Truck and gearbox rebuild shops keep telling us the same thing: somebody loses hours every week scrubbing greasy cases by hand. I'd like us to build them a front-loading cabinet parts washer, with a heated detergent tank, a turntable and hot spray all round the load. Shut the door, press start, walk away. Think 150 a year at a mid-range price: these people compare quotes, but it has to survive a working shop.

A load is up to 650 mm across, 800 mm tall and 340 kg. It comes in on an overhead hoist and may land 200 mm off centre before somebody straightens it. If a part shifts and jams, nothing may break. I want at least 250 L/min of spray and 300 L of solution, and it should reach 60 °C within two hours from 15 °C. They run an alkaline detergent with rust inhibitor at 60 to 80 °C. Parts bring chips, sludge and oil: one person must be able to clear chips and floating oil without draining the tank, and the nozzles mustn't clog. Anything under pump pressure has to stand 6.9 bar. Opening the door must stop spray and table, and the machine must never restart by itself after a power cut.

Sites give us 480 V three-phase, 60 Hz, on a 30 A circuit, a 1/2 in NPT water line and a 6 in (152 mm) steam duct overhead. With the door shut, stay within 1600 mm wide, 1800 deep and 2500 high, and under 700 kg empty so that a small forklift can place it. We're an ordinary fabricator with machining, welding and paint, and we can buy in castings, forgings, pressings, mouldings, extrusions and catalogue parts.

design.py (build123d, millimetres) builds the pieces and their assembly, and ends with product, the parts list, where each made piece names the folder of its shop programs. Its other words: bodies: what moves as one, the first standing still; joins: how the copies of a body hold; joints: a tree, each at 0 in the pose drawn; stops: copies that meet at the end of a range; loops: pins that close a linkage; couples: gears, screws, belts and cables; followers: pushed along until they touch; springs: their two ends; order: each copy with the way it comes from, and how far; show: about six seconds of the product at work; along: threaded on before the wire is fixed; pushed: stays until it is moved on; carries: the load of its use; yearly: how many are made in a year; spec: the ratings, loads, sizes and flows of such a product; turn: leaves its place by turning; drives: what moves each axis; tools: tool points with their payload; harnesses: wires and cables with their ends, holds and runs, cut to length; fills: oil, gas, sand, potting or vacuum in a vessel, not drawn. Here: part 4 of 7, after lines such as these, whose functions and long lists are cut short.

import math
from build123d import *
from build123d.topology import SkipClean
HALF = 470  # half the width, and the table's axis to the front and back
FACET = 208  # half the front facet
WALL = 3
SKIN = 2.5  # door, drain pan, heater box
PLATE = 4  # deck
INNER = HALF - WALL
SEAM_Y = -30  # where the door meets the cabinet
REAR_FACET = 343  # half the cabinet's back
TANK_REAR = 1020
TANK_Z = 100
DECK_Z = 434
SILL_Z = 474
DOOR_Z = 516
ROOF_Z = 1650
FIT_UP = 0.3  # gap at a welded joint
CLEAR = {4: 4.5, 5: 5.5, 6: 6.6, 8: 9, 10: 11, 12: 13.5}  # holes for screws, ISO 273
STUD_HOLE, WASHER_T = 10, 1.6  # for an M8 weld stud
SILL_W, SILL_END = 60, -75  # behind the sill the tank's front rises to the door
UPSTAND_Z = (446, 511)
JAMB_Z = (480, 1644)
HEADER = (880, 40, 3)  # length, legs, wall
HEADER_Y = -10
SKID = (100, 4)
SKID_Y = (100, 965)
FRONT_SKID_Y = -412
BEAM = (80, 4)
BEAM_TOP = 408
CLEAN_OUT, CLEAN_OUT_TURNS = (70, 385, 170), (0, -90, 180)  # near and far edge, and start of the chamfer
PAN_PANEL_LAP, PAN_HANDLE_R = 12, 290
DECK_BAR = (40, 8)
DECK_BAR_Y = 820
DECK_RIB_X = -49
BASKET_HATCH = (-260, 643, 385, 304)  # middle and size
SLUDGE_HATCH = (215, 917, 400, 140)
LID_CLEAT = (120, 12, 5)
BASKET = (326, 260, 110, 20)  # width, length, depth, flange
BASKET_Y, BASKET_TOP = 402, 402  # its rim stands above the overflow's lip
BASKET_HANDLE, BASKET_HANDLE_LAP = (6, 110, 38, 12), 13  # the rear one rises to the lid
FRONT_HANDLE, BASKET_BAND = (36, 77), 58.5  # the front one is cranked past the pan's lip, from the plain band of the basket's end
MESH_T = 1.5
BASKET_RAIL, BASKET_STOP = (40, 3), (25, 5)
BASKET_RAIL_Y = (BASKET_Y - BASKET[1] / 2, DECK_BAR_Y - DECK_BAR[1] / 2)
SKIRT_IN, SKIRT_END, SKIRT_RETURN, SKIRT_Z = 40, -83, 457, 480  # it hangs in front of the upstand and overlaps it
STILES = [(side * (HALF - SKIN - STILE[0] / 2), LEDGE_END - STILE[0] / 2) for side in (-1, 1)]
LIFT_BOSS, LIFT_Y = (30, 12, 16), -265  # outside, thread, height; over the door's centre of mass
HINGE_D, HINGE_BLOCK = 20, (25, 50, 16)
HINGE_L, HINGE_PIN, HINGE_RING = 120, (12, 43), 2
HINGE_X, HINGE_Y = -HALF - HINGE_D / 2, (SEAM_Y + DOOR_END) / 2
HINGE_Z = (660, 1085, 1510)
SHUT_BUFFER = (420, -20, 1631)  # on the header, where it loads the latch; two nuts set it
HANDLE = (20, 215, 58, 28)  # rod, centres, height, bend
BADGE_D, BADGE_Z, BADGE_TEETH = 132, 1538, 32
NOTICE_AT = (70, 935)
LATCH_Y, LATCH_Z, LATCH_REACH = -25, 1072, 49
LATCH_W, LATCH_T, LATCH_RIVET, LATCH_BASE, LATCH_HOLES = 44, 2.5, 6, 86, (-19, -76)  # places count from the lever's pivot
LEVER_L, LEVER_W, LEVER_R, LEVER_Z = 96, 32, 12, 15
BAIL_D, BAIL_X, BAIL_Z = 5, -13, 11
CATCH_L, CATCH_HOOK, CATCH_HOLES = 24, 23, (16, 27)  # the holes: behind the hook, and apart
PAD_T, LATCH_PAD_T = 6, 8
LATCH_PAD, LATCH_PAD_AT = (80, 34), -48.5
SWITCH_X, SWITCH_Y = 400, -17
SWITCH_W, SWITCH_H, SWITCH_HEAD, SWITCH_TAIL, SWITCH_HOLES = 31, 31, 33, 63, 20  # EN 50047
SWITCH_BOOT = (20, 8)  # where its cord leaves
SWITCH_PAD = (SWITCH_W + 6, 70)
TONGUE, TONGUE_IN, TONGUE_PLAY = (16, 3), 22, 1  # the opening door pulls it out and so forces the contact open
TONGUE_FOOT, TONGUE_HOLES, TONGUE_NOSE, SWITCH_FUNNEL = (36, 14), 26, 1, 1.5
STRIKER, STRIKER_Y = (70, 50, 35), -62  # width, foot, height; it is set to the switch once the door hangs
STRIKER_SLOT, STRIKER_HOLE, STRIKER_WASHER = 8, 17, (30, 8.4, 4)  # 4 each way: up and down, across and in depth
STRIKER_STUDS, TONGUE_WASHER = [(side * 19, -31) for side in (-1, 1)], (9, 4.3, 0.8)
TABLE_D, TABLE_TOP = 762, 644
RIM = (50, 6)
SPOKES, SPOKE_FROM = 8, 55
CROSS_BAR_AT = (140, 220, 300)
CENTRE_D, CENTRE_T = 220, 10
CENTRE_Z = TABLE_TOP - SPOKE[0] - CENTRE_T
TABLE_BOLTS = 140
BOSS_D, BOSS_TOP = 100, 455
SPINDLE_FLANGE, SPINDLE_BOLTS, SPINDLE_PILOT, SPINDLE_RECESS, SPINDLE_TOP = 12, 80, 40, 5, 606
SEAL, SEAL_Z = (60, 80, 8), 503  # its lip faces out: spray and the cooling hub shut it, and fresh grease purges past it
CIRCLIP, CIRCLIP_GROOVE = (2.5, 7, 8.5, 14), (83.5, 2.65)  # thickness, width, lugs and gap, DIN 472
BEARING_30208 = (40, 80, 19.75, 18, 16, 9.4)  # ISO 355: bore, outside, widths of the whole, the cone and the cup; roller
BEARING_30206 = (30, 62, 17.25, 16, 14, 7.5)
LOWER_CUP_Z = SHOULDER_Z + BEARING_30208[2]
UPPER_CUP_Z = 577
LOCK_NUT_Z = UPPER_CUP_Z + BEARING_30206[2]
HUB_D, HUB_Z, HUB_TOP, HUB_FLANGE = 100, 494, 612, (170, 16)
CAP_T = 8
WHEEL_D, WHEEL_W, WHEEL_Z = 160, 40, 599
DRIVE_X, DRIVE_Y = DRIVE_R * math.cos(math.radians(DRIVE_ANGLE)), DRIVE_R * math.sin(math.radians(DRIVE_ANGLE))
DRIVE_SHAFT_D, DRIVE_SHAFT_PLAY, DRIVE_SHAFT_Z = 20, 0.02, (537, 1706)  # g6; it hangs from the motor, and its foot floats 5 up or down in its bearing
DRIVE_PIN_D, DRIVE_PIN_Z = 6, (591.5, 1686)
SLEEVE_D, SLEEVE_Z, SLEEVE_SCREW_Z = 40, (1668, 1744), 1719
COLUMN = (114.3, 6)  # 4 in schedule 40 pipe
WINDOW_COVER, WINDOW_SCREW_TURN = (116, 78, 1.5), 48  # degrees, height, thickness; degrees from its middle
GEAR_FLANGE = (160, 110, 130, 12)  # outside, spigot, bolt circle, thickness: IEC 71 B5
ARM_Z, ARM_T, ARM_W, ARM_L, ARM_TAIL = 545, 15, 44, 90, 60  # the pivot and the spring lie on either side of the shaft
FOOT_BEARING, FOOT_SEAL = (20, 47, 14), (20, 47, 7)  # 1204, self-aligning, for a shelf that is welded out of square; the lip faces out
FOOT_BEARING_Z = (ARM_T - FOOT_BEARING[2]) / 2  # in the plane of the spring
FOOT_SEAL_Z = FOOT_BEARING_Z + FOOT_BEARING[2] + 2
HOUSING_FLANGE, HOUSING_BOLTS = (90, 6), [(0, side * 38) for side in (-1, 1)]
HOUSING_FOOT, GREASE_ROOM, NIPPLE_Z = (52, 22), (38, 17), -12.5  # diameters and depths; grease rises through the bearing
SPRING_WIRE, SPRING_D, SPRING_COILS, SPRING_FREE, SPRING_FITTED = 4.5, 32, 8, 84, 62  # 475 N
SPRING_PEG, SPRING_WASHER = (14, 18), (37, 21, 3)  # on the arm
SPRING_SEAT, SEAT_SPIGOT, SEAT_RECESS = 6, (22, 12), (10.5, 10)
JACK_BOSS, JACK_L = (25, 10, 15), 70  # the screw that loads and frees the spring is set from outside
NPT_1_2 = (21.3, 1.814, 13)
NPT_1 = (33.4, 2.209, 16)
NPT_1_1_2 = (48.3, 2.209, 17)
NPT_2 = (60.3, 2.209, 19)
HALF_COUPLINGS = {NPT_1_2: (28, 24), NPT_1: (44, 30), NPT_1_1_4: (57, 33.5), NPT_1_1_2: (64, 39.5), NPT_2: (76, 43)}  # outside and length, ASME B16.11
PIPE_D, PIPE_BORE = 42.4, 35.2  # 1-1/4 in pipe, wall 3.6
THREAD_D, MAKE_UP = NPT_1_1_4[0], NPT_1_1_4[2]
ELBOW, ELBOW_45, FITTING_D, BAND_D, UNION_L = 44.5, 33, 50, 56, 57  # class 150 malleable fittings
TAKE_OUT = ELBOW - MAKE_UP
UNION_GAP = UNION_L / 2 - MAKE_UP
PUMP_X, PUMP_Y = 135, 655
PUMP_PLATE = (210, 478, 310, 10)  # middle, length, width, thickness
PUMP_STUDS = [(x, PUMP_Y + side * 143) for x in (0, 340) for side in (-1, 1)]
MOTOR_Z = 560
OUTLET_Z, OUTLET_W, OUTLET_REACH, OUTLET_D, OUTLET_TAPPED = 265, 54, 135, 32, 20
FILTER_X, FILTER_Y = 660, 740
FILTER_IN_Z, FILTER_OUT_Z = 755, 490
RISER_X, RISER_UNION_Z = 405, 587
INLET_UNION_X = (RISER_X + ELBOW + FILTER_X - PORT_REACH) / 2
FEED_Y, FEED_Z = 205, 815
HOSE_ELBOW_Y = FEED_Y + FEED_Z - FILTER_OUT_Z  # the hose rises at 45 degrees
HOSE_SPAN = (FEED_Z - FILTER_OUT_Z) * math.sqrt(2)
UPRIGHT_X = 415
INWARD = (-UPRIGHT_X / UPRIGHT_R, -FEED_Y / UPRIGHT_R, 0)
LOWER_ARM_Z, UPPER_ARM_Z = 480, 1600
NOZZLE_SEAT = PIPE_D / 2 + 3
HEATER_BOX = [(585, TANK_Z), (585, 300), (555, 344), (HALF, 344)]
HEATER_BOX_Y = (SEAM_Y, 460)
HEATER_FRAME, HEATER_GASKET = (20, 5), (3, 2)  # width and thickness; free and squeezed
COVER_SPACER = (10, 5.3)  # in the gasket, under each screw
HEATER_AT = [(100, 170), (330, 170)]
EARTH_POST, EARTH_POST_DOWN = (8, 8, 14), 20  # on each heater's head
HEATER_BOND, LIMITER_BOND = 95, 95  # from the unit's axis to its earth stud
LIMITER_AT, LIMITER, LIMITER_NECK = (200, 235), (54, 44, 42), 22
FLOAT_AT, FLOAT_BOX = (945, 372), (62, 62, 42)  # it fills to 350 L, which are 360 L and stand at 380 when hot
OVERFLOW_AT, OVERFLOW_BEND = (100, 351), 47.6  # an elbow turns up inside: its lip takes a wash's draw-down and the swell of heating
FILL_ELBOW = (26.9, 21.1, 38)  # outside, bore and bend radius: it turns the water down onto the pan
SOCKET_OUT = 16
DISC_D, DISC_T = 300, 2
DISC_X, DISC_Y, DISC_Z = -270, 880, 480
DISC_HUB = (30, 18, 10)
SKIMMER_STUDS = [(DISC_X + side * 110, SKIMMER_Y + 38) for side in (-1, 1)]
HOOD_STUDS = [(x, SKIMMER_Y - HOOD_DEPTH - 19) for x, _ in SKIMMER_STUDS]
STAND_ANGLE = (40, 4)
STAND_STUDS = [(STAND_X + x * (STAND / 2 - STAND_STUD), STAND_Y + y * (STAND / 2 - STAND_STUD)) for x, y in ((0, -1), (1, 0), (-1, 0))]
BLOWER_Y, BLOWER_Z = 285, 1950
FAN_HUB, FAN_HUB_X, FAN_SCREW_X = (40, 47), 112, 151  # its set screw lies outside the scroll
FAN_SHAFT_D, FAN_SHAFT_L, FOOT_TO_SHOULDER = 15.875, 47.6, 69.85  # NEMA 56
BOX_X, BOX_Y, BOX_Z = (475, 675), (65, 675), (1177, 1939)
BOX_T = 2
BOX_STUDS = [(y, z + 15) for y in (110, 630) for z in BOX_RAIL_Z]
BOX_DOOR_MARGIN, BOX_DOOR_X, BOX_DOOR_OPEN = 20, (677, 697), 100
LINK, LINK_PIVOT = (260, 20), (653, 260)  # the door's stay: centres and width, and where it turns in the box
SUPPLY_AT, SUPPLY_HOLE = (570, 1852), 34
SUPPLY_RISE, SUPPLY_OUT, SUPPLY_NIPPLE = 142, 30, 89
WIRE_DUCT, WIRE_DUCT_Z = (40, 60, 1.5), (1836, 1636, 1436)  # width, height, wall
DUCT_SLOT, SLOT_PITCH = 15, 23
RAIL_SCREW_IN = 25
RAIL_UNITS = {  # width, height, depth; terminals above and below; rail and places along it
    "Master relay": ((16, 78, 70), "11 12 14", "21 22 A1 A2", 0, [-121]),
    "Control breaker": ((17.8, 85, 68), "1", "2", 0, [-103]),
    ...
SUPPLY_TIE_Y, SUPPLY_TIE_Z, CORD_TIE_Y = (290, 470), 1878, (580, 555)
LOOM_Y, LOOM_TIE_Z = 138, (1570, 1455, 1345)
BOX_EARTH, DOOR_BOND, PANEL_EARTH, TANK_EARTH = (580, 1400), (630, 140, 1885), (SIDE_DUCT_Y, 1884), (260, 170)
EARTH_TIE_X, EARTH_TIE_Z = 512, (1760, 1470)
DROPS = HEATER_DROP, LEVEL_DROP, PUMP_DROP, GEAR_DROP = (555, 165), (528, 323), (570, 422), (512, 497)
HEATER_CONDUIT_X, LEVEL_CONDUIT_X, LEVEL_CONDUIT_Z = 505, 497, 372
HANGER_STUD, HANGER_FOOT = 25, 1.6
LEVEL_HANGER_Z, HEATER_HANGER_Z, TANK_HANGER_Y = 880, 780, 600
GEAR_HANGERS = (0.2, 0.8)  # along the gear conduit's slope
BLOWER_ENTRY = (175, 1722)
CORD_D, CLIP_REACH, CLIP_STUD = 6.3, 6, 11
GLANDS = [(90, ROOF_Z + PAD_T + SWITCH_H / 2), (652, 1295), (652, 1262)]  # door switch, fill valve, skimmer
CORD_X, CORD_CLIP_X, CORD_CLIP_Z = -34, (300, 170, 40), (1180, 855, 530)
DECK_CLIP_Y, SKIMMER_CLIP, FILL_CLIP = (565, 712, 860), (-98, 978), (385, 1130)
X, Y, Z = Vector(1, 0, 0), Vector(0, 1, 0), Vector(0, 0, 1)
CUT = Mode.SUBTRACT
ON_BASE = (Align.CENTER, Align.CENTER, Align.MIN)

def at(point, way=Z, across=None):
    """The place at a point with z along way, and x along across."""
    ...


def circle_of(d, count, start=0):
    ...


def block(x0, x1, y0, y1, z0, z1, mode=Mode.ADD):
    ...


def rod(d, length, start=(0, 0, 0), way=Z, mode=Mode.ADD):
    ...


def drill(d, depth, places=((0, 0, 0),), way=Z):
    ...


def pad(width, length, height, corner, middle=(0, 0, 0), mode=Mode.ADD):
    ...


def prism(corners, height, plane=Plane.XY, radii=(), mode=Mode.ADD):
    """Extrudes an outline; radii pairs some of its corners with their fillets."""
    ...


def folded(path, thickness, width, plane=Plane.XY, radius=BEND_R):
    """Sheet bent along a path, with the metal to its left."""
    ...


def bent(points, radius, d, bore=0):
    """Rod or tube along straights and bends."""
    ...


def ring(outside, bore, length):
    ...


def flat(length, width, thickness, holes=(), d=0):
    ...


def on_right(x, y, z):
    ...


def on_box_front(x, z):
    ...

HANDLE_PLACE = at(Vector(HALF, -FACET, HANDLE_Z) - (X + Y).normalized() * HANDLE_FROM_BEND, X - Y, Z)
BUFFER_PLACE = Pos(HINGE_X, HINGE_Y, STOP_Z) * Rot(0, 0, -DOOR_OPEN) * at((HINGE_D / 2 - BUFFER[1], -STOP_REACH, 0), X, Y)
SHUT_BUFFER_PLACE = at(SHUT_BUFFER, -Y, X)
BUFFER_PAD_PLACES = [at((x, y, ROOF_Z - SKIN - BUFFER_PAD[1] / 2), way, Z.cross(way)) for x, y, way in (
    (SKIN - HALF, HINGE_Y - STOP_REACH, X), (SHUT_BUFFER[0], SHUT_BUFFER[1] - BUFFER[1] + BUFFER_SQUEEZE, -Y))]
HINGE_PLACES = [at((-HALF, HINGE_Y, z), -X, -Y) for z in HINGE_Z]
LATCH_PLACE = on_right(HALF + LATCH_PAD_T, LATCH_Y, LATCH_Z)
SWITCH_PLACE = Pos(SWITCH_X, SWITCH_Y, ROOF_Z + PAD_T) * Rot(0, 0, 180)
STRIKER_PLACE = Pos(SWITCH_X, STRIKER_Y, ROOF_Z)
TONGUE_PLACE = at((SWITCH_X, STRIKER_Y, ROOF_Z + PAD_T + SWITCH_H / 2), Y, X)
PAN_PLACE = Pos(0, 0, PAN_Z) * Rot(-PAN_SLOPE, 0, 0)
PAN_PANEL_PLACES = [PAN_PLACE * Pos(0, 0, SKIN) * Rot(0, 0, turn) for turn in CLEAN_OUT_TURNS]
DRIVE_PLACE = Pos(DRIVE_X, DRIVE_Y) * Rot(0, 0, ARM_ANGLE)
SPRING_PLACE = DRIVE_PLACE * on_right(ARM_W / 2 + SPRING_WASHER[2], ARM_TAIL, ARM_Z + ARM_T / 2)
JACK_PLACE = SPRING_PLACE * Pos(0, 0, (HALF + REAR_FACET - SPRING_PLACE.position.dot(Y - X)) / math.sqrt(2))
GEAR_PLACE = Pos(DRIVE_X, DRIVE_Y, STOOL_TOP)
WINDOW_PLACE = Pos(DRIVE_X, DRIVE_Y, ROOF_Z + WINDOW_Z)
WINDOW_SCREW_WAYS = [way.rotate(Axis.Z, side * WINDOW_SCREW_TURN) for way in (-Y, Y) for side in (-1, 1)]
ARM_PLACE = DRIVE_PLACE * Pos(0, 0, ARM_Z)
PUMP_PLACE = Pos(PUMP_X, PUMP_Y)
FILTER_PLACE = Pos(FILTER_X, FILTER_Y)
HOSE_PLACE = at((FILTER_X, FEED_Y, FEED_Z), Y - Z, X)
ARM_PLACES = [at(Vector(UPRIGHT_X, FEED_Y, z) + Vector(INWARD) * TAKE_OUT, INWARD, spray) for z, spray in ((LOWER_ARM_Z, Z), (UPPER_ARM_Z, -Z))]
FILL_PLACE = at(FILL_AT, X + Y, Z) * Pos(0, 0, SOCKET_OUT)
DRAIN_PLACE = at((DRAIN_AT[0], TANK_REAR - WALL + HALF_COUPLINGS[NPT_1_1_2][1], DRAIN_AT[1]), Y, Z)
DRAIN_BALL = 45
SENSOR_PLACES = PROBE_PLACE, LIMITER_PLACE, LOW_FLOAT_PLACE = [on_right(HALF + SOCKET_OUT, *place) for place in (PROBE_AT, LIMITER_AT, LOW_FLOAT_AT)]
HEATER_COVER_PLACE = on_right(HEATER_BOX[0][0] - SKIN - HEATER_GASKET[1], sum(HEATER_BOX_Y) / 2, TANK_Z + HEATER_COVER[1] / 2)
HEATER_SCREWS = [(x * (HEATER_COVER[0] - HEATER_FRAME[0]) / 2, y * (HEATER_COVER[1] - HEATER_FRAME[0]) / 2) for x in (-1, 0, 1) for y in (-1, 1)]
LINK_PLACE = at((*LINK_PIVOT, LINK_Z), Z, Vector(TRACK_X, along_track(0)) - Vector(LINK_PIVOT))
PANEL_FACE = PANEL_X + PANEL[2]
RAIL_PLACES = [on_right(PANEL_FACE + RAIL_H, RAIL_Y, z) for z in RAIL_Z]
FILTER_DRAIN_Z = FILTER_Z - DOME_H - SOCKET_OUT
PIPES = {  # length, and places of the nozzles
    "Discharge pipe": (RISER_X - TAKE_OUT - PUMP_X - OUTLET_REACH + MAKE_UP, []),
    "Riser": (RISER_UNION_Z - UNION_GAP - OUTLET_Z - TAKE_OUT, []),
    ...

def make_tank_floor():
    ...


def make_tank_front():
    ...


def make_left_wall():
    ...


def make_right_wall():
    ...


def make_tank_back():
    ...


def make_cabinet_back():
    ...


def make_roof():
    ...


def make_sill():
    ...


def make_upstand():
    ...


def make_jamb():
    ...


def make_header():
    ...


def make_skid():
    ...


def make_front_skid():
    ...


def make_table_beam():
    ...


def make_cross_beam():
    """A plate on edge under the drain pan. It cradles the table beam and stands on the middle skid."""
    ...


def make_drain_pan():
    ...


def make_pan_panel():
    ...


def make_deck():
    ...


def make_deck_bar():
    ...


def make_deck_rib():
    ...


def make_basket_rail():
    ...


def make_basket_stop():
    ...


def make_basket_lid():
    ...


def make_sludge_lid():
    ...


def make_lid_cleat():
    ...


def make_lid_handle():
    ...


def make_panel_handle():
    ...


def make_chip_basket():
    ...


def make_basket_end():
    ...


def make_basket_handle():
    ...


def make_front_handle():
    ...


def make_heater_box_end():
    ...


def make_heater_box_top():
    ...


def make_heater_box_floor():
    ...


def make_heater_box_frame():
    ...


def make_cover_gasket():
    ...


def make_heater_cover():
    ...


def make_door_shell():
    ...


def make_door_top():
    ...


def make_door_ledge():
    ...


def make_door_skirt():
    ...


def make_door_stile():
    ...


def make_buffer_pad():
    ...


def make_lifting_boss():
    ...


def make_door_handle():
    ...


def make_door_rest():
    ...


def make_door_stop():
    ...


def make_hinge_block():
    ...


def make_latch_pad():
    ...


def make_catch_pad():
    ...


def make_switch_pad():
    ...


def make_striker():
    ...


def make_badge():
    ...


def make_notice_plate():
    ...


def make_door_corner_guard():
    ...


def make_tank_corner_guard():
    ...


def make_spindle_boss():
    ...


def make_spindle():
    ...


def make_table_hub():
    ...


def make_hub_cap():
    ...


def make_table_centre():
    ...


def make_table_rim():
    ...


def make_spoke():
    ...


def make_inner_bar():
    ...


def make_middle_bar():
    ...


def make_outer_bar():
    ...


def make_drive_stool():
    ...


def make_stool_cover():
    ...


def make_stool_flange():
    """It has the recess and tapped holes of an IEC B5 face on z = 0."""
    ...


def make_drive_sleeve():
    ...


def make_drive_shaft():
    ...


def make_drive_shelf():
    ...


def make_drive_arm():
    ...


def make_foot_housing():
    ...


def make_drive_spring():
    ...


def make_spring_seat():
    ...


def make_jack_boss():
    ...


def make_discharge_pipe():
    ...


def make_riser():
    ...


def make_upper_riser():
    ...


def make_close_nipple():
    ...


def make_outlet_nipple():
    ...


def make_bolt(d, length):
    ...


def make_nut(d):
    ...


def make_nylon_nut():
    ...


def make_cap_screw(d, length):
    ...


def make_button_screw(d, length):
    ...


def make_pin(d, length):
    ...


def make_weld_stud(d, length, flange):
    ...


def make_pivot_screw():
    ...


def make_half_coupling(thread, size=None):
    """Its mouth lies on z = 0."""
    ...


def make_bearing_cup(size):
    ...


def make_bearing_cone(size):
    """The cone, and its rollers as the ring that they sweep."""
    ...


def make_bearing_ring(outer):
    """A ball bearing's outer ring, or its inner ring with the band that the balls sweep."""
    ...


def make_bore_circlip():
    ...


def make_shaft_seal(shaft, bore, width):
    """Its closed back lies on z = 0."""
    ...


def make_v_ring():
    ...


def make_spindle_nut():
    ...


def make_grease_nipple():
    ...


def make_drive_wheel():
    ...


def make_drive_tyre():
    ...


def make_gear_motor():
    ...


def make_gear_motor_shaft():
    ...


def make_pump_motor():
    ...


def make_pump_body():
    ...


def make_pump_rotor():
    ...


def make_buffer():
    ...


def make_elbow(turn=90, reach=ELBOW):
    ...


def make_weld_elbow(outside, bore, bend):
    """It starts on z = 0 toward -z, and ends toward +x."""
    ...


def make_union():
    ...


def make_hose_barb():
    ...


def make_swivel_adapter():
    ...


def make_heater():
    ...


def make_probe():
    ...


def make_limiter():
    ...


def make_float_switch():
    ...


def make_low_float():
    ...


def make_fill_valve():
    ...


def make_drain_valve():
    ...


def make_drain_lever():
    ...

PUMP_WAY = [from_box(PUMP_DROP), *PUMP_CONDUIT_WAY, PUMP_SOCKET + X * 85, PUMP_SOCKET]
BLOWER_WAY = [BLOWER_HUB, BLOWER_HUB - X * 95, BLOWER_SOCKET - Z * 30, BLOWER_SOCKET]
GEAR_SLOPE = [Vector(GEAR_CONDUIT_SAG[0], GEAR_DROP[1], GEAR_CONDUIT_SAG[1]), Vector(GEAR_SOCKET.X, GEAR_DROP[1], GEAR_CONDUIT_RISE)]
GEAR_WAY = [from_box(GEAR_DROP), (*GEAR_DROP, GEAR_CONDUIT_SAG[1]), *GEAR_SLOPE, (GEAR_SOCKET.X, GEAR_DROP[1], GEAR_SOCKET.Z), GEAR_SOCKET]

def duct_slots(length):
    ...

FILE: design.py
def make_wire_duct(length, junctions=()):
    width, height, wall = WIRE_DUCT
    with BuildPart() as duct:
        add(flat(length, width, height, [(side * (length / 2 - RAIL_SCREW_IN), 0) for side in (-1, 1)], CLEAR[4]))
        block(-length / 2, length / 2, wall - width / 2, width / 2 - wall, wall, height, CUT)
        for side in (-1, 1):
            block(-length / 2, length / 2, side * (width / 2 - 0.6), side * width, height - 5, height - 2, CUT)
        with Locations(*[(x, 0, 12) for x in duct_slots(length)]):
            Box(DUCT_SLOT, width, height, align=ON_BASE, mode=CUT)
        for x in junctions:
            block(x - width / 2, x + width / 2, -width, 0, 12, height, CUT)
    return duct.part


def make_duct_cover(length):
    y, z = WIRE_DUCT[0] / 2, WIRE_DUCT[1]
    half = [(y + 1, z + 1.2), (y + 1, z - 4.5), (y, z - 4.5), (y - 0.5, z - 2.1), (y, z - 2.1), (y, z)]
    with BuildPart() as cover:
        prism(half + [(-y, z) for y, z in half[::-1]], length, Plane.YZ.offset(-length / 2))
    return cover.part


def spread(width, count):
    return [width * ((k + 0.5) / count - 0.5) for k in range(count)]


def switchgear_case(width, height, depth, foot, terminals):
    """A case with a nose, and the wells of its terminal screws in the upper and lower shoulder."""
    block(-width / 2, width / 2, -height / 2, height / 2, -foot, 0.7 * depth)
    block(-width / 2, width / 2, -0.28 * height, 0.28 * height, 0, depth)
    for side, count in zip((1, -1), terminals):
        drill(min(6, width // count - 1), 5, [(x, side * 0.39 * height, 0.7 * depth) for x in spread(width, count)], -Z)


def make_rail_unit(width, height, depth, *terminals, kind=None):
    with BuildPart() as unit:
        switchgear_case(width, height, depth, 5.5, terminals)
        half = [(17.6, 0), (17.6, -1.05), (16.9, -1.05), (16.9, -2), (18.5, -5.5)]
        prism(half + [(-y, z) for y, z in half[::-1]], width, Plane.YZ.offset(-width / 2), mode=CUT)
        if kind == "breaker":  # toggle
            block(4 - width / 2, width / 2 - 4, 0, 7, depth, depth + 8)
        if kind == "overload":  # knob and current dial
            rod(26, 3, (0, 8, depth))
            pad(6, 24, 12, 2, (0, 8, depth))
            drill(9, 1.5, [(-12, -15, depth)], -Z)
        if kind in ("contactor", "clock"):  # window
            block(-12, 12, -6, 6, depth - 1.5, depth, CUT)
    return unit.part


def hinge_barrel(way):
    with BuildPart() as barrel:
        rod(HINGE_D, (HINGE_L - HINGE_RING) / 2, way * (HINGE_RING / 2), way)
        fillet(barrel.edges().sort_by(Axis((0, 0, 0), way))[-1], 7)
    return barrel.part


def make_hinge_pin_half():
    with BuildPart() as half:
        add(hinge_barrel(-Z))
        rod(HINGE_PIN[0], HINGE_PIN[1] + HINGE_RING, -Z * HINGE_RING)
        chamfer(half.edges().sort_by(Axis.Z)[-1], 2)
    return half.part


def make_hinge_cap_half():
    with BuildPart() as half:
        add(hinge_barrel(Z))
        drill(HINGE_PIN[0] + 0.2, HINGE_PIN[1] + 1)
    return half.part


def make_latch_base():
    half, ear = (LEVER_W - FIT_UP) / 2 - LATCH_T, LEVER_R - LATCH_T - FIT_UP
    with BuildPart() as base:
        block(-LATCH_BASE, ear, -half, half, 0, LATCH_T)
        fillet(base.edges().filter_by(Axis.Z).group_by(Axis.X)[0], 9)
        drill(CLEAR[6], LATCH_T, [(x, 0) for x in LATCH_HOLES])
        for way in (Y, -Y):  # an ear, and the rivet with its head
            block(-ear, ear, way.Y * half, way.Y * (half - LATCH_T), 0, LEVER_Z)
            rod(2 * ear, LATCH_T, Z * LEVER_Z + way * half, -way)
            rod(LATCH_RIVET, LEVER_W / 2 + 0.1, Z * LEVER_Z, way)
            rod(1.6 * LATCH_RIVET, 0.6, Z * LEVER_Z + way * (LEVER_W / 2 + 0.1), way)
    return base.part


def make_latch_lever():
    top, under, inside = LEVER_Z + LEVER_R, LEVER_Z + LEVER_R - LATCH_T, LEVER_W / 2 - LATCH_T
    tab = [(30 - LEVER_L, under), (15 - LEVER_L, under), (-LEVER_L, under + 5)]
    with BuildPart() as lever:
        with BuildSketch(Plane.XZ):  # the flanges, deep at the pivots
            for centre, radius in (((0, LEVER_Z), LEVER_R), ((BAIL_X, BAIL_Z), BAIL_D / 2 + LATCH_T), ((27 - LEVER_L, under), LATCH_T)):
                with Locations(centre):
                    Circle(radius)
            make_hull()
        extrude(amount=LEVER_W / 2, both=True)
        block(-LEVER_L, 0, -inside, inside, 0, under, CUT)
        block(0, 2 * LEVER_R, -inside, inside, 0, 2 * top, CUT)
        prism(tab + [(x, z + LATCH_T) for x, z in tab[::-1]], LEVER_W, Plane.XZ.offset(-LEVER_W / 2))
        fillet(lever.edges().filter_by(Axis.Z).group_by(Axis.X)[0], 5)
        drill(LATCH_RIVET + 0.1, LATCH_W, [(0, -LATCH_W / 2, LEVER_Z)], Y)
        drill(BAIL_D + 0.1, LATCH_W, [(BAIL_X, -LATCH_W / 2, BAIL_Z)], Y)
    return lever.part


def make_latch_bail():
    y = (LATCH_W - BAIL_D) / 2
    half = [(BAIL_X, LEVER_W / 2 - LATCH_T, BAIL_Z), (BAIL_X, y, BAIL_Z), (LATCH_REACH + BAIL_D / 2, y, BAIL_Z)]  # its end turns in through the lever's flange
    with BuildPart() as bail:
        bent(half + [(x, -y, z) for x, y, z in half[::-1]], (3, 6.5, 6.5, 3), BAIL_D)
    return bail.part


def make_latch_catch():
    curl = BAIL_Z + 4
    with BuildPart() as catch:
        pad(CATCH_L, LATCH_W, LATCH_T, 4, (CATCH_L / 2, 0, 0))
        folded([(BAIL_D - 1, curl + BAIL_D + LATCH_T), (-LATCH_T, curl + 1), (-LATCH_T, 0), (CATCH_L / 2, 0)], LATCH_T, CATCH_HOOK, Plane.XZ.offset(-CATCH_HOOK / 2), 2)
        drill(CLEAR[6], LATCH_T, [(CATCH_HOLES[0], side * CATCH_HOLES[1] / 2) for side in (-1, 1)])
    return catch.part


def make_door_switch():
    x, z = (size / 2 + TONGUE_PLAY for size in TONGUE)
    with BuildPart() as switch:
        pad(SWITCH_W, SWITCH_HEAD + SWITCH_TAIL, SWITCH_H, 2, (0, (SWITCH_HEAD - SWITCH_TAIL) / 2, 0))
        pad(SWITCH_W - 4, SWITCH_TAIL - 12, 2, 4, (0, -SWITCH_TAIL / 2 - 4, SWITCH_H))  # lid
        rod(*SWITCH_BOOT, (0, -SWITCH_TAIL, SWITCH_H / 2), -Y)
        drill(CLEAR[4], SWITCH_H, [(side * SWITCH_HOLES / 2, 0) for side in (-1, 1)])
        block(-x, x, SWITCH_HEAD - TONGUE_IN - 3, SWITCH_HEAD, SWITCH_H / 2 - z, SWITCH_H / 2 + z, CUT)
        chamfer(switch.faces().sort_by(Axis.Y)[-1].inner_wires()[0].edges(), SWITCH_FUNNEL)
    return switch.part


def make_switch_tongue():
    with BuildPart() as tongue:
        add(flat(*TONGUE_FOOT, TONGUE[1], [(side * TONGUE_HOLES / 2, 0) for side in (-1, 1)], CLEAR[4]))
        Box(*TONGUE, SWITCH_Y - SWITCH_HEAD + TONGUE_IN - STRIKER_Y, align=ON_BASE)
        chamfer(tongue.edges().group_by(Axis.Z)[-1], TONGUE_NOSE)
    return tongue.part


STUD_PLACES = [
    *[Pos(x, y, DECK_Z) for x, y in PUMP_STUDS + SKIMMER_STUDS],
    *[Pos(x, y, ROOF_Z) for x, y in STAND_STUDS],
    *[on_right(BOX_X[0], y, z) for y, z in BOX_STUDS],
    *[Pos(x, y, DECK_Z) for x, y in HOOD_STUDS],
]
STUD_GRIPS = 4 * [PUMP_PLATE[3]] + 2 * [WALL] + 3 * [STAND_ANGLE[1]] + 4 * [BOX_T] + 2 * [MESH_T]
UPRIGHT_PLACES = [at((UPRIGHT_X, FEED_Y, z + TAKE_OUT), Z, INWARD) for z in (LOWER_ARM_Z, FEED_Z)]

NOZZLE_PLACES = [place * at((NOZZLE_SEAT, 0, z), X, Z) for place, name in zip(ARM_PLACES + UPRIGHT_PLACES, ("Spray arm", "Spray arm", "Lower upright", "Upper upright")) for z in PIPES[name][1]]
HUB_PLACES = [*[at((*drop, BOX_Z[0]), -Z) for drop in DROPS], Pos(HEATER_CONDUIT_X, HEATER_DROP[1], HEATER_BOX[2][1])]
SMALL_HUB_PLACE = at((BOX_X[0], *BLOWER_ENTRY), -X)
CONNECTOR_PLACES = [at(way[-1], Vector(way[-2]) - way[-1]) for way in (PUMP_WAY, GEAR_WAY, BLOWER_WAY)]
CATCH_PLACE = LATCH_PLACE * Pos(LATCH_REACH + CATCH_HOLES[0], 0, 0)
PULL_ELBOW_PLACE = at((LEVEL_CONDUIT_X, LEVEL_DROP[1], LEVEL_CONDUIT_Z), Z, Y)
HANGER_PLACES = [
    Pos(LEVEL_CONDUIT_X, LEVEL_DROP[1], LEVEL_HANGER_Z), at((LEVEL_CONDUIT_X, TANK_HANGER_Y, LEVEL_CONDUIT_Z), -Y, X),
    *[at(GEAR_SLOPE[0] * (1 - share) + GEAR_SLOPE[1] * share, GEAR_SLOPE[1] - GEAR_SLOPE[0], Y) for share in GEAR_HANGERS],
]
HEATER_HANGER_PLACE = at((HEATER_CONDUIT_X, HEATER_DROP[1], HEATER_HANGER_Z), -Z, X)
FACET_OUT = (X + Y).normalized()
CLIP_PLACES = [
    at(Vector(FILL_CLIP[0], HALF + REAR_FACET - FILL_CLIP[0], FILL_CLIP[1]) + FACET_OUT * CLIP_REACH, Z, FACET_OUT),
    *[at((x, HALF + CLIP_REACH, GLANDS[2][1]), -X, Y) for x in CORD_CLIP_X],
    *[at((CORD_X, HALF + CLIP_REACH, z), -Z, Y) for z in CORD_CLIP_Z],
    *[at((CORD_X, y, DECK_Z + CLIP_REACH), Y, Z) for y in DECK_CLIP_Y],
    at((*SKIMMER_CLIP, DECK_Z + CLIP_REACH), -X, Z),
]
HANGER_STUDS = [place * at((-reach, -stud, 0), X) for places, reach, stud in (
    ([HEATER_HANGER_PLACE], HEATER_CONDUIT_X - HALF, HANGER_STUD), (HANGER_PLACES, LEVEL_CONDUIT_X - HALF, HANGER_STUD), (CLIP_PLACES, CLIP_REACH, CLIP_STUD)) for place in places]
GLAND_PLACES = [at((BOX_X[0], *place), -X) for place in GLANDS]
FLOAT_GLAND_PLACE = at((HALF + SOCKET_OUT + FLOAT_BOX[2] / 2, FLOAT_AT[0], FLOAT_AT[1] - FLOAT_BOX[1] / 2), -Z)
CLEAT_IN = LID_CLEAT[2] - 1
PAN_CLEATS = [Pos(sum(CLEAN_OUT[:2]) / 2, CLEAN_OUT[0] + CLEAT_IN), at((CLEAN_OUT[0] + CLEAT_IN, sum(CLEAN_OUT[:2]) / 2), Z, Y),
              Rot(0, 0, -45) * Pos(0, sum(CLEAN_OUT[1:]) / math.sqrt(2) - CLEAT_IN)]
CLEAT_PLACES = [
    *[at((x + side * (width / 2 - CLEAT_IN), y, DECK_Z), Z, Y) for x, y, width, _ in (BASKET_HATCH, SLUDGE_HATCH) for side in (-1, 1)],
    *[panel * cleat for panel in PAN_PANEL_PLACES for cleat in PAN_CLEATS],
]
SUPPLY_NIPPLE_PLACE = on_box_front(*SUPPLY_AT) * at((0, SUPPLY_RISE - NPT_1[2], SUPPLY_OUT), Y)
TIE_PLACES = [
    *[on_right(PANEL_FACE, y, SUPPLY_TIE_Z) for y in SUPPLY_TIE_Y], *[at((BOX_X[0] + BOX_T, LOOM_Y, z), X, -Z) for z in LOOM_TIE_Z],
    *[on_right(PANEL_FACE, y, z) for y, (_, z) in zip(CORD_TIE_Y, GLANDS[1:])], *[at((EARTH_TIE_X, BOX_Y[1] - BOX_T, z), -Y, -Z) for z in EARTH_TIE_Z],
]
EARTH_PLACES = [  # the lug's wire leaves along x
    at((BOX_EARTH[0], BOX_Y[1] - BOX_T, BOX_EARTH[1]), -Y, -Z), at((PANEL_FACE, *PANEL_EARTH), X, Z), at((HALF, *TANK_EARTH), X, Z),
    at((DOOR_BOND[0], BOX_Y[0] + BOX_T, DOOR_BOND[2]), Y, -Z), at((BOX_DOOR_X[1] - BOX_T, *DOOR_BOND[1:]), -X, -Z),
    *[at((HALF, y + side * HEATER_BOND, z - EARTH_POST_DOWN), X, Y * -side) for (y, z), side in zip(HEATER_AT, (-1, 1))],
    at((HALF, LIMITER_AT[0], LIMITER_AT[1] - LIMITER_BOND), X, Z),
]
OVERFLOW_PLACE = at((OVERFLOW_AT[0], TANK_REAR + SOCKET_OUT, OVERFLOW_AT[1]), Y, Z)
STAY_SCREWS = [LINK_PLACE, LINK_PLACE * Pos(LINK[0], 0, WALL)]
BUFFER_NUTS = [at((SHUT_BUFFER[0], y, SHUT_BUFFER[2]), way, X) for y, way in ((HEADER_Y - HEADER[2], -Y), (HEADER_Y, Y))]
SET_SCREW_PLACES = [
    at((DRIVE_X, DRIVE_Y - SLEEVE_D / 2, SLEEVE_SCREW_Z), -Y),
    at((FAN_SCREW_X, BLOWER_Y - FAN_SHAFT_D / 2 - 10, BLOWER_Z), -Y),
    Pos(DISC_X, DISC_Y + (DISC_T + DISC_HUB[1]) / 2 + 1, DISC_Z + DISC_HUB[0] / 2),
]
ELBOW_PLACES = [
    at((RISER_X, FILTER_Y, OUTLET_Z), Z, -X), at((RISER_X, FILTER_Y, FILTER_IN_Z), -Z, X),
    at((UPRIGHT_X, FEED_Y, LOWER_ARM_Z), Z, INWARD), at((UPRIGHT_X, FEED_Y, UPPER_ARM_Z), -Z, INWARD),
]
OVER = Rot(180, 0, 0)
SIDES = (-1, 1)


def each(piece, places):
    return [place * piece for place in places]


def on_rail(name):
    size, above, below, rail, places = RAIL_UNITS[name]
    return each(make_rail_unit(*size, len(above.split()), len(below.split()), kind=name.split()[-1]), [RAIL_PLACES[rail] * Pos(x, 0) for x in places])


if __name__ == "__main__":
    assembly = Compound(children=[
        Pos(0, 0, TANK_Z) * make_tank_floor(),  # Tank floor-1
        Pos(0, 0, TANK_Z) * make_tank_front(),  # Tank front-1
        Pos(-HALF, 0, 0) * make_left_wall(),  # Left wall-1
        Pos(INNER, 0, 0) * make_right_wall(),  # Right wall-1
        Pos(0, TANK_REAR, 0) * make_tank_back(),  # Tank back-1
        Location() * make_cabinet_back(),  # Cabinet back-1
        Pos(0, 0, ROOF_Z - WALL) * make_roof(),  # Roof-1
        Pos(0, 0, SILL_Z - WALL) * make_sill(),  # Sill-1
        Pos(0, 0, UPSTAND_Z[0]) * make_upstand(),  # Upstand-1
        *each(make_jamb(), [Pos(-INNER, 0, JAMB_Z[0]), at((INNER, 0, JAMB_Z[1]), -Z, -X)]),  # Jamb
        at((0, HEADER_Y, ROOF_Z - WALL - HEADER[1]), -X, -Y) * make_header(),  # Header-1
        *each(make_skid(), [on_right(0, y, SKID[0] / 2) for y in SKID_Y]),  # Skid
        on_right(0, FRONT_SKID_Y, SKID[0] / 2) * make_front_skid(),  # Front skid-1
        on_right(0, 0, BEAM_TOP - BEAM[0] / 2) * make_table_beam(),  # Table beam-1
        Location() * make_cross_beam(),  # Cross beam-1
        PAN_PLACE * make_drain_pan(),  # Drain pan-1
        *each(make_pan_panel(), PAN_PANEL_PLACES),  # Pan panel
        Pos(0, 0, DECK_Z - PLATE) * make_deck(),  # Deck-1
        Pos(0, DECK_BAR_Y, DECK_Z - PLATE - DECK_BAR[0]) * make_deck_bar(),  # Deck bar-1
        Pos(DECK_RIB_X, (HALF + DECK_BAR_Y - DECK_BAR[1] / 2) / 2, DECK_Z - PLATE - DECK_BAR[0]) * make_deck_rib(),  # Deck rib-1
        *each(make_basket_rail(), [at((BASKET_HATCH[0] + side * (INNER + BASKET_HATCH[0]), sum(BASKET_RAIL_Y) / 2, BASKET_TOP - MESH_T), Y * -side, X * -side) for side in SIDES]),  # Basket rail
        Pos(BASKET_HATCH[0], BASKET_RAIL_Y[0] - BASKET_STOP[1] / 2, BASKET_TOP - BASKET_STOP[0]) * make_basket_stop(),  # Basket stop-1
        *each(make_half_coupling(NPT_2), [on_right(HALF + SOCKET_OUT, *place) for place in HEATER_AT]),  # Heater coupling
        on_right(HALF + SOCKET_OUT, *FLOAT_AT) * make_half_coupling(NPT_1),  # Float coupling-1
        OVERFLOW_PLACE * make_half_coupling(NPT_1),  # Overflow coupling-1
        OVERFLOW_PLACE * Pos(0, 0, -HALF_COUPLINGS[NPT_1][1]) * make_weld_elbow(PIPE_D, PIPE_BORE, OVERFLOW_BEND),  # Overflow elbow-1
        DRAIN_PLACE * make_half_coupling(NPT_1_1_2),  # Drain coupling-1
        *each(make_half_coupling(NPT_1_2), [*SENSOR_PLACES, FILL_PLACE, FILTER_PLACE * Pos(0, 0, FILTER_DRAIN_Z) * OVER]),  # Small coupling
        FILL_PLACE * Pos(0, 0, -HALF_COUPLINGS[NPT_1_2][1]) * Rot(0, 0, 180) * make_weld_elbow(*FILL_ELBOW),  # Fill elbow-1
        *each(make_weld_stud(8, 20, 9), STUD_PLACES),  # Weld stud
        *each(ring(16, 8.4, WASHER_T), [place * Pos(0, 0, grip) for place, grip in zip(STUD_PLACES, STUD_GRIPS)]),  # Stud washer
        *each(make_nut(8), [place * Pos(0, 0, grip + WASHER_T) for place, grip in zip(STUD_PLACES, STUD_GRIPS)]),  # Stud nut
        Pos(*BASKET_HATCH[:2], DECK_Z) * make_basket_lid(),  # Basket lid-1
        Pos(*SLUDGE_HATCH[:2], DECK_Z) * make_sludge_lid(),  # Sludge lid-1
        *each(make_lid_cleat(), [place * Pos(0, 0, -LID_CLEAT[1]) for place in CLEAT_PLACES]),  # Lid cleat
        *each(make_lid_handle(), [Pos(*hatch[:2], DECK_Z + WALL) for hatch in (BASKET_HATCH, SLUDGE_HATCH)]),  # Lid handle
        *each(make_panel_handle(), [panel * Rot(0, 0, 45) * Pos(PAN_HANDLE_R, 0, SKIN) for panel in PAN_PANEL_PLACES]),  # Panel handle
        Pos(BASKET_HATCH[0], BASKET_Y, BASKET_TOP) * make_chip_basket(),  # Chip basket-1
        *each(make_basket_end(), [Pos(BASKET_HATCH[0], BASKET_Y + side * (BASKET[1] - MESH_T) / 2, BASKET_TOP) for side in SIDES]),  # Basket end
        Pos(BASKET_HATCH[0], BASKET_Y + (BASKET[1] + BASKET_HANDLE[0]) / 2, BASKET_TOP - BASKET_HANDLE_LAP) * make_basket_handle(),  # Basket handle-1
        Pos(BASKET_HATCH[0], BASKET_RAIL_Y[0] + MESH_T, BASKET_TOP - BASKET_BAND) * make_front_handle(),  # Front handle-1
        *each(make_heater_box_end(), [Pos(0, y, 0) for y in (HEATER_BOX_Y[0] + SKIN, HEATER_BOX_Y[1])]),  # Heater box end
        Location() * make_heater_box_top(),  # Heater box top-1
        Pos(0, sum(HEATER_BOX_Y) / 2, TANK_Z) * make_heater_box_floor(),  # Heater box floor-1
        HEATER_COVER_PLACE * Pos(0, 0, -HEATER_FRAME[1]) * make_heater_box_frame(),  # Heater box frame-1
        HEATER_COVER_PLACE * make_cover_gasket(),  # Cover gasket-1
        *each(ring(*COVER_SPACER, HEATER_GASKET[1]), [HEATER_COVER_PLACE * Pos(x, y) for x, y in HEATER_SCREWS]),  # Cover spacer
        HEATER_COVER_PLACE * Pos(0, 0, HEATER_GASKET[1]) * make_heater_cover(),  # Heater cover-1
        *each(make_button_screw(5, 10), [HEATER_COVER_PLACE * Pos(x, y, HEATER_GASKET[1] + SKIN) for x, y in HEATER_SCREWS]),  # Cover screw
        *each(make_heater(), [on_right(HALF + SOCKET_OUT, *place) for place in HEATER_AT]),  # Heater
        PROBE_PLACE * make_probe(),  # Probe-1
        LIMITER_PLACE * make_limiter(),  # Temperature limiter-1
        LOW_FLOAT_PLACE * make_low_float(),  # Low water switch-1
        on_right(HALF + SOCKET_OUT, *FLOAT_AT) * make_float_switch(),  # Float switch-1
        FILL_PLACE * make_fill_valve(),  # Fill valve-1
        DRAIN_PLACE * make_drain_valve(),  # Drain valve-1
        DRAIN_PLACE * Pos(0, 0, DRAIN_BALL) * make_drain_lever(),  # Drain lever-1

        Location() * make_door_shell(),  # Door shell-1
        Pos(0, 0, ROOF_Z - SKIN) * make_door_top(),  # Door top-1
        Pos(0, 0, DOOR_Z) * make_door_ledge(),  # Door ledge-1
        Pos(0, 0, SKIRT_Z) * make_door_skirt(),  # Door skirt-1
        *each(make_door_stile(), [Pos(x, y, (DOOR_Z + ROOF_Z) / 2) for x, y in STILES]),  # Door stile
        *each(make_buffer_pad(), BUFFER_PAD_PLACES),  # Buffer pad
        Pos(0, LIFT_Y, ROOF_Z - SKIN - LIFT_BOSS[2]) * make_lifting_boss(),  # Lifting boss-1
        Pos(0, LIFT_Y, ROOF_Z) * make_bolt(12, 20),  # Blanking bolt-1
        HANDLE_PLACE * make_door_handle(),  # Door handle-1
        *each(make_bolt(8, 16), [HANDLE_PLACE * Pos(side * HANDLE[1] / 2, 0, -SKIN) * OVER for side in SIDES]),  # Handle bolt
        Pos(HALF, SILL_END, SILL_Z) * make_door_rest(),  # Door rest-1
        Location() * make_door_stop(),  # Door stop-1
        *each(make_buffer(), [BUFFER_PLACE, SHUT_BUFFER_PLACE]),  # Buffer
        *each(make_nut(6), BUFFER_NUTS),  # Buffer nut
        *each(make_hinge_block(), [place * Pos(side * (HINGE_D + HINGE_BLOCK[0]) / 2, side * (HINGE_BLOCK[1] / 2 + 3)) for side in SIDES for place in HINGE_PLACES]),  # Hinge block
        *each(make_hinge_pin_half(), [Pos(HINGE_X, HINGE_Y, z) for z in HINGE_Z]),  # Hinge pin half
        *each(ring(HINGE_D, HINGE_PIN[0] + 0.2, HINGE_RING), [Pos(HINGE_X, HINGE_Y, z - HINGE_RING / 2) for z in HINGE_Z]),  # Hinge ring
        *each(make_hinge_cap_half(), [Pos(HINGE_X, HINGE_Y, z) for z in HINGE_Z]),  # Hinge cap half
        LATCH_PLACE * Pos(LATCH_PAD_AT, 0, -LATCH_PAD_T) * make_latch_pad(),  # Latch pad-1
        CATCH_PLACE * Pos(0, 0, -LATCH_PAD_T) * make_catch_pad(),  # Catch pad-1
        LATCH_PLACE * make_latch_base(),  # Latch base-1
        LATCH_PLACE * make_latch_lever(),  # Latch lever-1
        LATCH_PLACE * make_latch_bail(),  # Latch bail-1
        LATCH_PLACE * Pos(LATCH_REACH, 0, 0) * make_latch_catch(),  # Latch catch-1
        *each(make_button_screw(6, 10), [LATCH_PLACE * Pos(x, 0, LATCH_T) for x in LATCH_HOLES]),  # Latch screw
        *each(make_button_screw(6, 10), [CATCH_PLACE * Pos(0, side * CATCH_HOLES[1] / 2, LATCH_T) for side in SIDES]),  # Catch screw
        Pos(SWITCH_X, SEAM_Y + SWITCH_PAD[1] / 2, ROOF_Z) * make_switch_pad(),  # Switch pad-1
        SWITCH_PLACE * make_door_switch(),  # Door switch-1
        *each(make_cap_screw(4, 35), [SWITCH_PLACE * Pos(side * SWITCH_HOLES / 2, 0, SWITCH_H) for side in SIDES]),  # Switch screw
        STRIKER_PLACE * make_striker(),  # Striker-1
        *each(make_weld_stud(8, 20, 9), [STRIKER_PLACE * Pos(x, y) for x, y in STRIKER_STUDS]),  # Striker stud
        *each(ring(*STRIKER_WASHER), [STRIKER_PLACE * Pos(x, y, WALL) for x, y in STRIKER_STUDS]),  # Striker washer
        *each(make_nylon_nut(), [STRIKER_PLACE * Pos(x, y, WALL + STRIKER_WASHER[2]) for x, y in STRIKER_STUDS]),  # Striker nut
        TONGUE_PLACE * make_switch_tongue(),  # Switch tongue-1
        *each(make_button_screw(4, 12), [TONGUE_PLACE * Pos(side * TONGUE_HOLES / 2, 0, TONGUE[1]) for side in SIDES]),  # Tongue screw
        *each(ring(*TONGUE_WASHER), [TONGUE_PLACE * Pos(side * TONGUE_HOLES / 2, 0, -WALL) * OVER for side in SIDES]),  # Tongue washer
        *each(make_nut(4), [TONGUE_PLACE * Pos(side * TONGUE_HOLES / 2, 0, -WALL - TONGUE_WASHER[2]) * OVER for side in SIDES]),  # Tongue nut
        at((0, -HALF, BADGE_Z), -Y, X) * make_badge(),  # Badge-1
        on_right(HALF, *NOTICE_AT) * make_notice_plate(),  # Notice plate-1
        Pos(FACET, -HALF, DOOR_Z) * make_door_corner_guard(),  # Door corner guard-1
        Pos(FACET, -HALF, TANK_Z) * make_tank_corner_guard(),  # Tank corner guard-1

        Pos(0, 0, BOSS_TOP) * make_spindle_boss(),  # Spindle boss-1
        Location() * make_spindle(),  # Spindle-1
        *each(make_cap_screw(8, 25), [Pos(x, y, BOSS_TOP + SPINDLE_FLANGE) for x, y in circle_of(SPINDLE_BOLTS, 4, 45)]),  # Spindle screw
        Location() * make_table_hub(),  # Table hub-1
        Pos(0, 0, SEAL_Z + SEAL[2]) * OVER * make_shaft_seal(*SEAL),  # Hub seal-1
        Pos(0, 0, SEAL_Z - CIRCLIP[0]) * make_bore_circlip(),  # Hub circlip-1
        Pos(0, 0, LOWER_CUP_Z) * OVER * make_bearing_cup(BEARING_30208),  # Lower cup-1
        Pos(0, 0, LOWER_CUP_Z) * OVER * make_bearing_cone(BEARING_30208),  # Lower cone-1
        Pos(0, 0, UPPER_CUP_Z) * make_bearing_cup(BEARING_30206),  # Upper cup-1
        Pos(0, 0, UPPER_CUP_Z) * make_bearing_cone(BEARING_30206),  # Upper cone-1
        Pos(0, 0, LOCK_NUT_Z) * make_spindle_nut(),  # Spindle nut-1
        Pos(0, 0, HUB_TOP) * make_hub_cap(),  # Hub cap-1
        *each(make_grease_nipple(), [Pos(0, 0, HUB_TOP + CAP_T), ARM_PLACE * at((-HOUSING_FOOT[0] / 2, 0, NIPPLE_Z), -X)]),  # Grease nipple
        Pos(0, 0, CENTRE_Z) * make_table_centre(),  # Table centre-1
        Pos(0, 0, TABLE_TOP - RIM[0]) * make_table_rim(),  # Table rim-1
        *each(make_spoke(), [Pos(0, 0, TABLE_TOP) * place for place in PolarLocations(SPOKE_FROM, SPOKES)]),  # Spoke
        *each(make_inner_bar(), [Pos(0, 0, TABLE_TOP) * place for place in PolarLocations(CROSS_BAR_AT[0], SPOKES, 180 / SPOKES)]),  # Inner bar
        *each(make_middle_bar(), [Pos(0, 0, TABLE_TOP) * place for place in PolarLocations(CROSS_BAR_AT[1], SPOKES, 180 / SPOKES)]),  # Middle bar
        *each(make_outer_bar(), [Pos(0, 0, TABLE_TOP) * place for place in PolarLocations(CROSS_BAR_AT[2], SPOKES, 180 / SPOKES)]),  # Outer bar
        *each(make_bolt(10, 25), [Pos(x, y, CENTRE_Z + CENTRE_T) for x, y in circle_of(TABLE_BOLTS, 4, 180 / SPOKES)]),  # Table bolt

        Pos(DRIVE_X, DRIVE_Y, ROOF_Z) * make_drive_stool(),  # Drive stool-1
        *each(make_stool_cover(), [WINDOW_PLACE * Rot(0, 0, side * 90 - WINDOW_COVER[0] / 2) for side in SIDES]),  # Stool cover
        *each(make_button_screw(5, 8), [WINDOW_PLACE * at(way * (COLUMN[0] / 2 + WINDOW_COVER[2]), way) for way in WINDOW_SCREW_WAYS]),  # Stool screw
        GEAR_PLACE * make_stool_flange(),  # Stool flange-1
        GEAR_PLACE * make_gear_motor(),  # Gear motor-1
        GEAR_PLACE * make_gear_motor_shaft(),  # Gear motor shaft-1
        *each(make_bolt(8, 20), [GEAR_PLACE * Pos(x, y, 10) for x, y in circle_of(GEAR_FLANGE[2], 4, 45)]),  # Gear motor bolt
        Pos(DRIVE_X, DRIVE_Y, SLEEVE_Z[0]) * make_drive_sleeve(),  # Drive sleeve-1
        Pos(DRIVE_X, DRIVE_Y, DRIVE_SHAFT_Z[0]) * make_drive_shaft(),  # Drive shaft-1
        *each(make_pin(DRIVE_PIN_D, SLEEVE_D), [at((DRIVE_X, DRIVE_Y - SLEEVE_D / 2, z), -Y) for z in DRIVE_PIN_Z]),  # Drive pin
        Pos(DRIVE_X, DRIVE_Y, ROOF_Z) * make_v_ring(),  # Roof seal-1
        Pos(DRIVE_X, DRIVE_Y, WHEEL_Z) * make_drive_wheel(),  # Drive wheel-1
        Pos(DRIVE_X, DRIVE_Y, WHEEL_Z) * make_drive_tyre(),  # Drive tyre-1
        Pos(0, 0, ARM_Z) * make_drive_shelf(),  # Drive shelf-1
        ARM_PLACE * make_drive_arm(),  # Drive arm-1
        ARM_PLACE * make_foot_housing(),  # Foot housing-1
        *each(make_bolt(6, 20), [ARM_PLACE * Pos(x, y, -HOUSING_FLANGE[1]) * OVER for x, y in HOUSING_BOLTS]),  # Housing bolt
        ARM_PLACE * Pos(0, 0, FOOT_BEARING_Z) * make_bearing_ring(True),  # Foot outer ring-1
        ARM_PLACE * Pos(0, 0, FOOT_BEARING_Z) * make_bearing_ring(False),  # Foot inner ring-1
        ARM_PLACE * Pos(0, 0, FOOT_SEAL_Z) * make_shaft_seal(*FOOT_SEAL),  # Foot seal-1
        DRIVE_PLACE * Pos(0, -ARM_L, ARM_Z) * make_pivot_screw(),  # Pivot screw-1
        SPRING_PLACE * Pos(0, 0, -SPRING_WASHER[2]) * ring(*SPRING_WASHER),  # Arm washer-1
        SPRING_PLACE * make_drive_spring(),  # Drive spring-1
        SPRING_PLACE * Pos(0, 0, SPRING_FITTED) * make_spring_seat(),  # Spring seat-1
        JACK_PLACE * make_jack_boss(),  # Jack boss-1
        SPRING_PLACE * Pos(0, 0, SPRING_FITTED + SPRING_SEAT - SEAT_RECESS[1] + JACK_L) * make_bolt(JACK_BOSS[1], JACK_L),  # Jack screw-1
        JACK_PLACE * Pos(0, 0, JACK_BOSS[2]) * make_nut(JACK_BOSS[1]),  # Jack nut-1
        *each(make_pin(8, 10), SET_SCREW_PLACES),  # Set screw

        PUMP_PLACE * make_pump_body(),  # Pump body-1
        PUMP_PLACE * make_pump_rotor(),  # Pump rotor-1
        PUMP_PLACE * Pos(0, 0, MOTOR_Z) * make_pump_motor(),  # Pump motor-1

        at((PUMP_X + OUTLET_REACH - MAKE_UP, FILTER_Y, OUTLET_Z), X) * make_discharge_pipe(),  # Discharge pipe-1

        Pos(RISER_X, FILTER_Y, OUTLET_Z + TAKE_OUT) * make_riser(),  # Riser-1
        Pos(RISER_X, FILTER_Y, RISER_UNION_Z + UNION_GAP) * make_upper_riser(),  # Upper riser-1
        *each(make_close_nipple(), [at((x, FILTER_Y, FILTER_IN_Z), X) for x in (RISER_X + TAKE_OUT, INLET_UNION_X + UNION_GAP)]),  # Close nipple
        *each(make_union(), [Pos(RISER_X, FILTER_Y, RISER_UNION_Z), at((INLET_UNION_X, FILTER_Y, FILTER_IN_Z), X)]),  # Union
        *each(make_elbow(), ELBOW_PLACES),  # Elbow
        at((FILTER_X, HOSE_ELBOW_Y + ELBOW_45 - MAKE_UP, FILTER_OUT_Z), Y) * make_outlet_nipple(),  # Outlet nipple-1
        at((FILTER_X, HOSE_ELBOW_Y, FILTER_OUT_Z), Y, Z) * make_elbow(45, ELBOW_45),  # Hose elbow-1
        HOSE_PLACE * Pos(0, 0, HOSE_SPAN - ELBOW_45) * OVER * make_hose_barb(),  # Hose barb-1
        HOSE_PLACE * Pos(0, 0, ELBOW) * make_swivel_adapter(),  # Swivel adapter-1
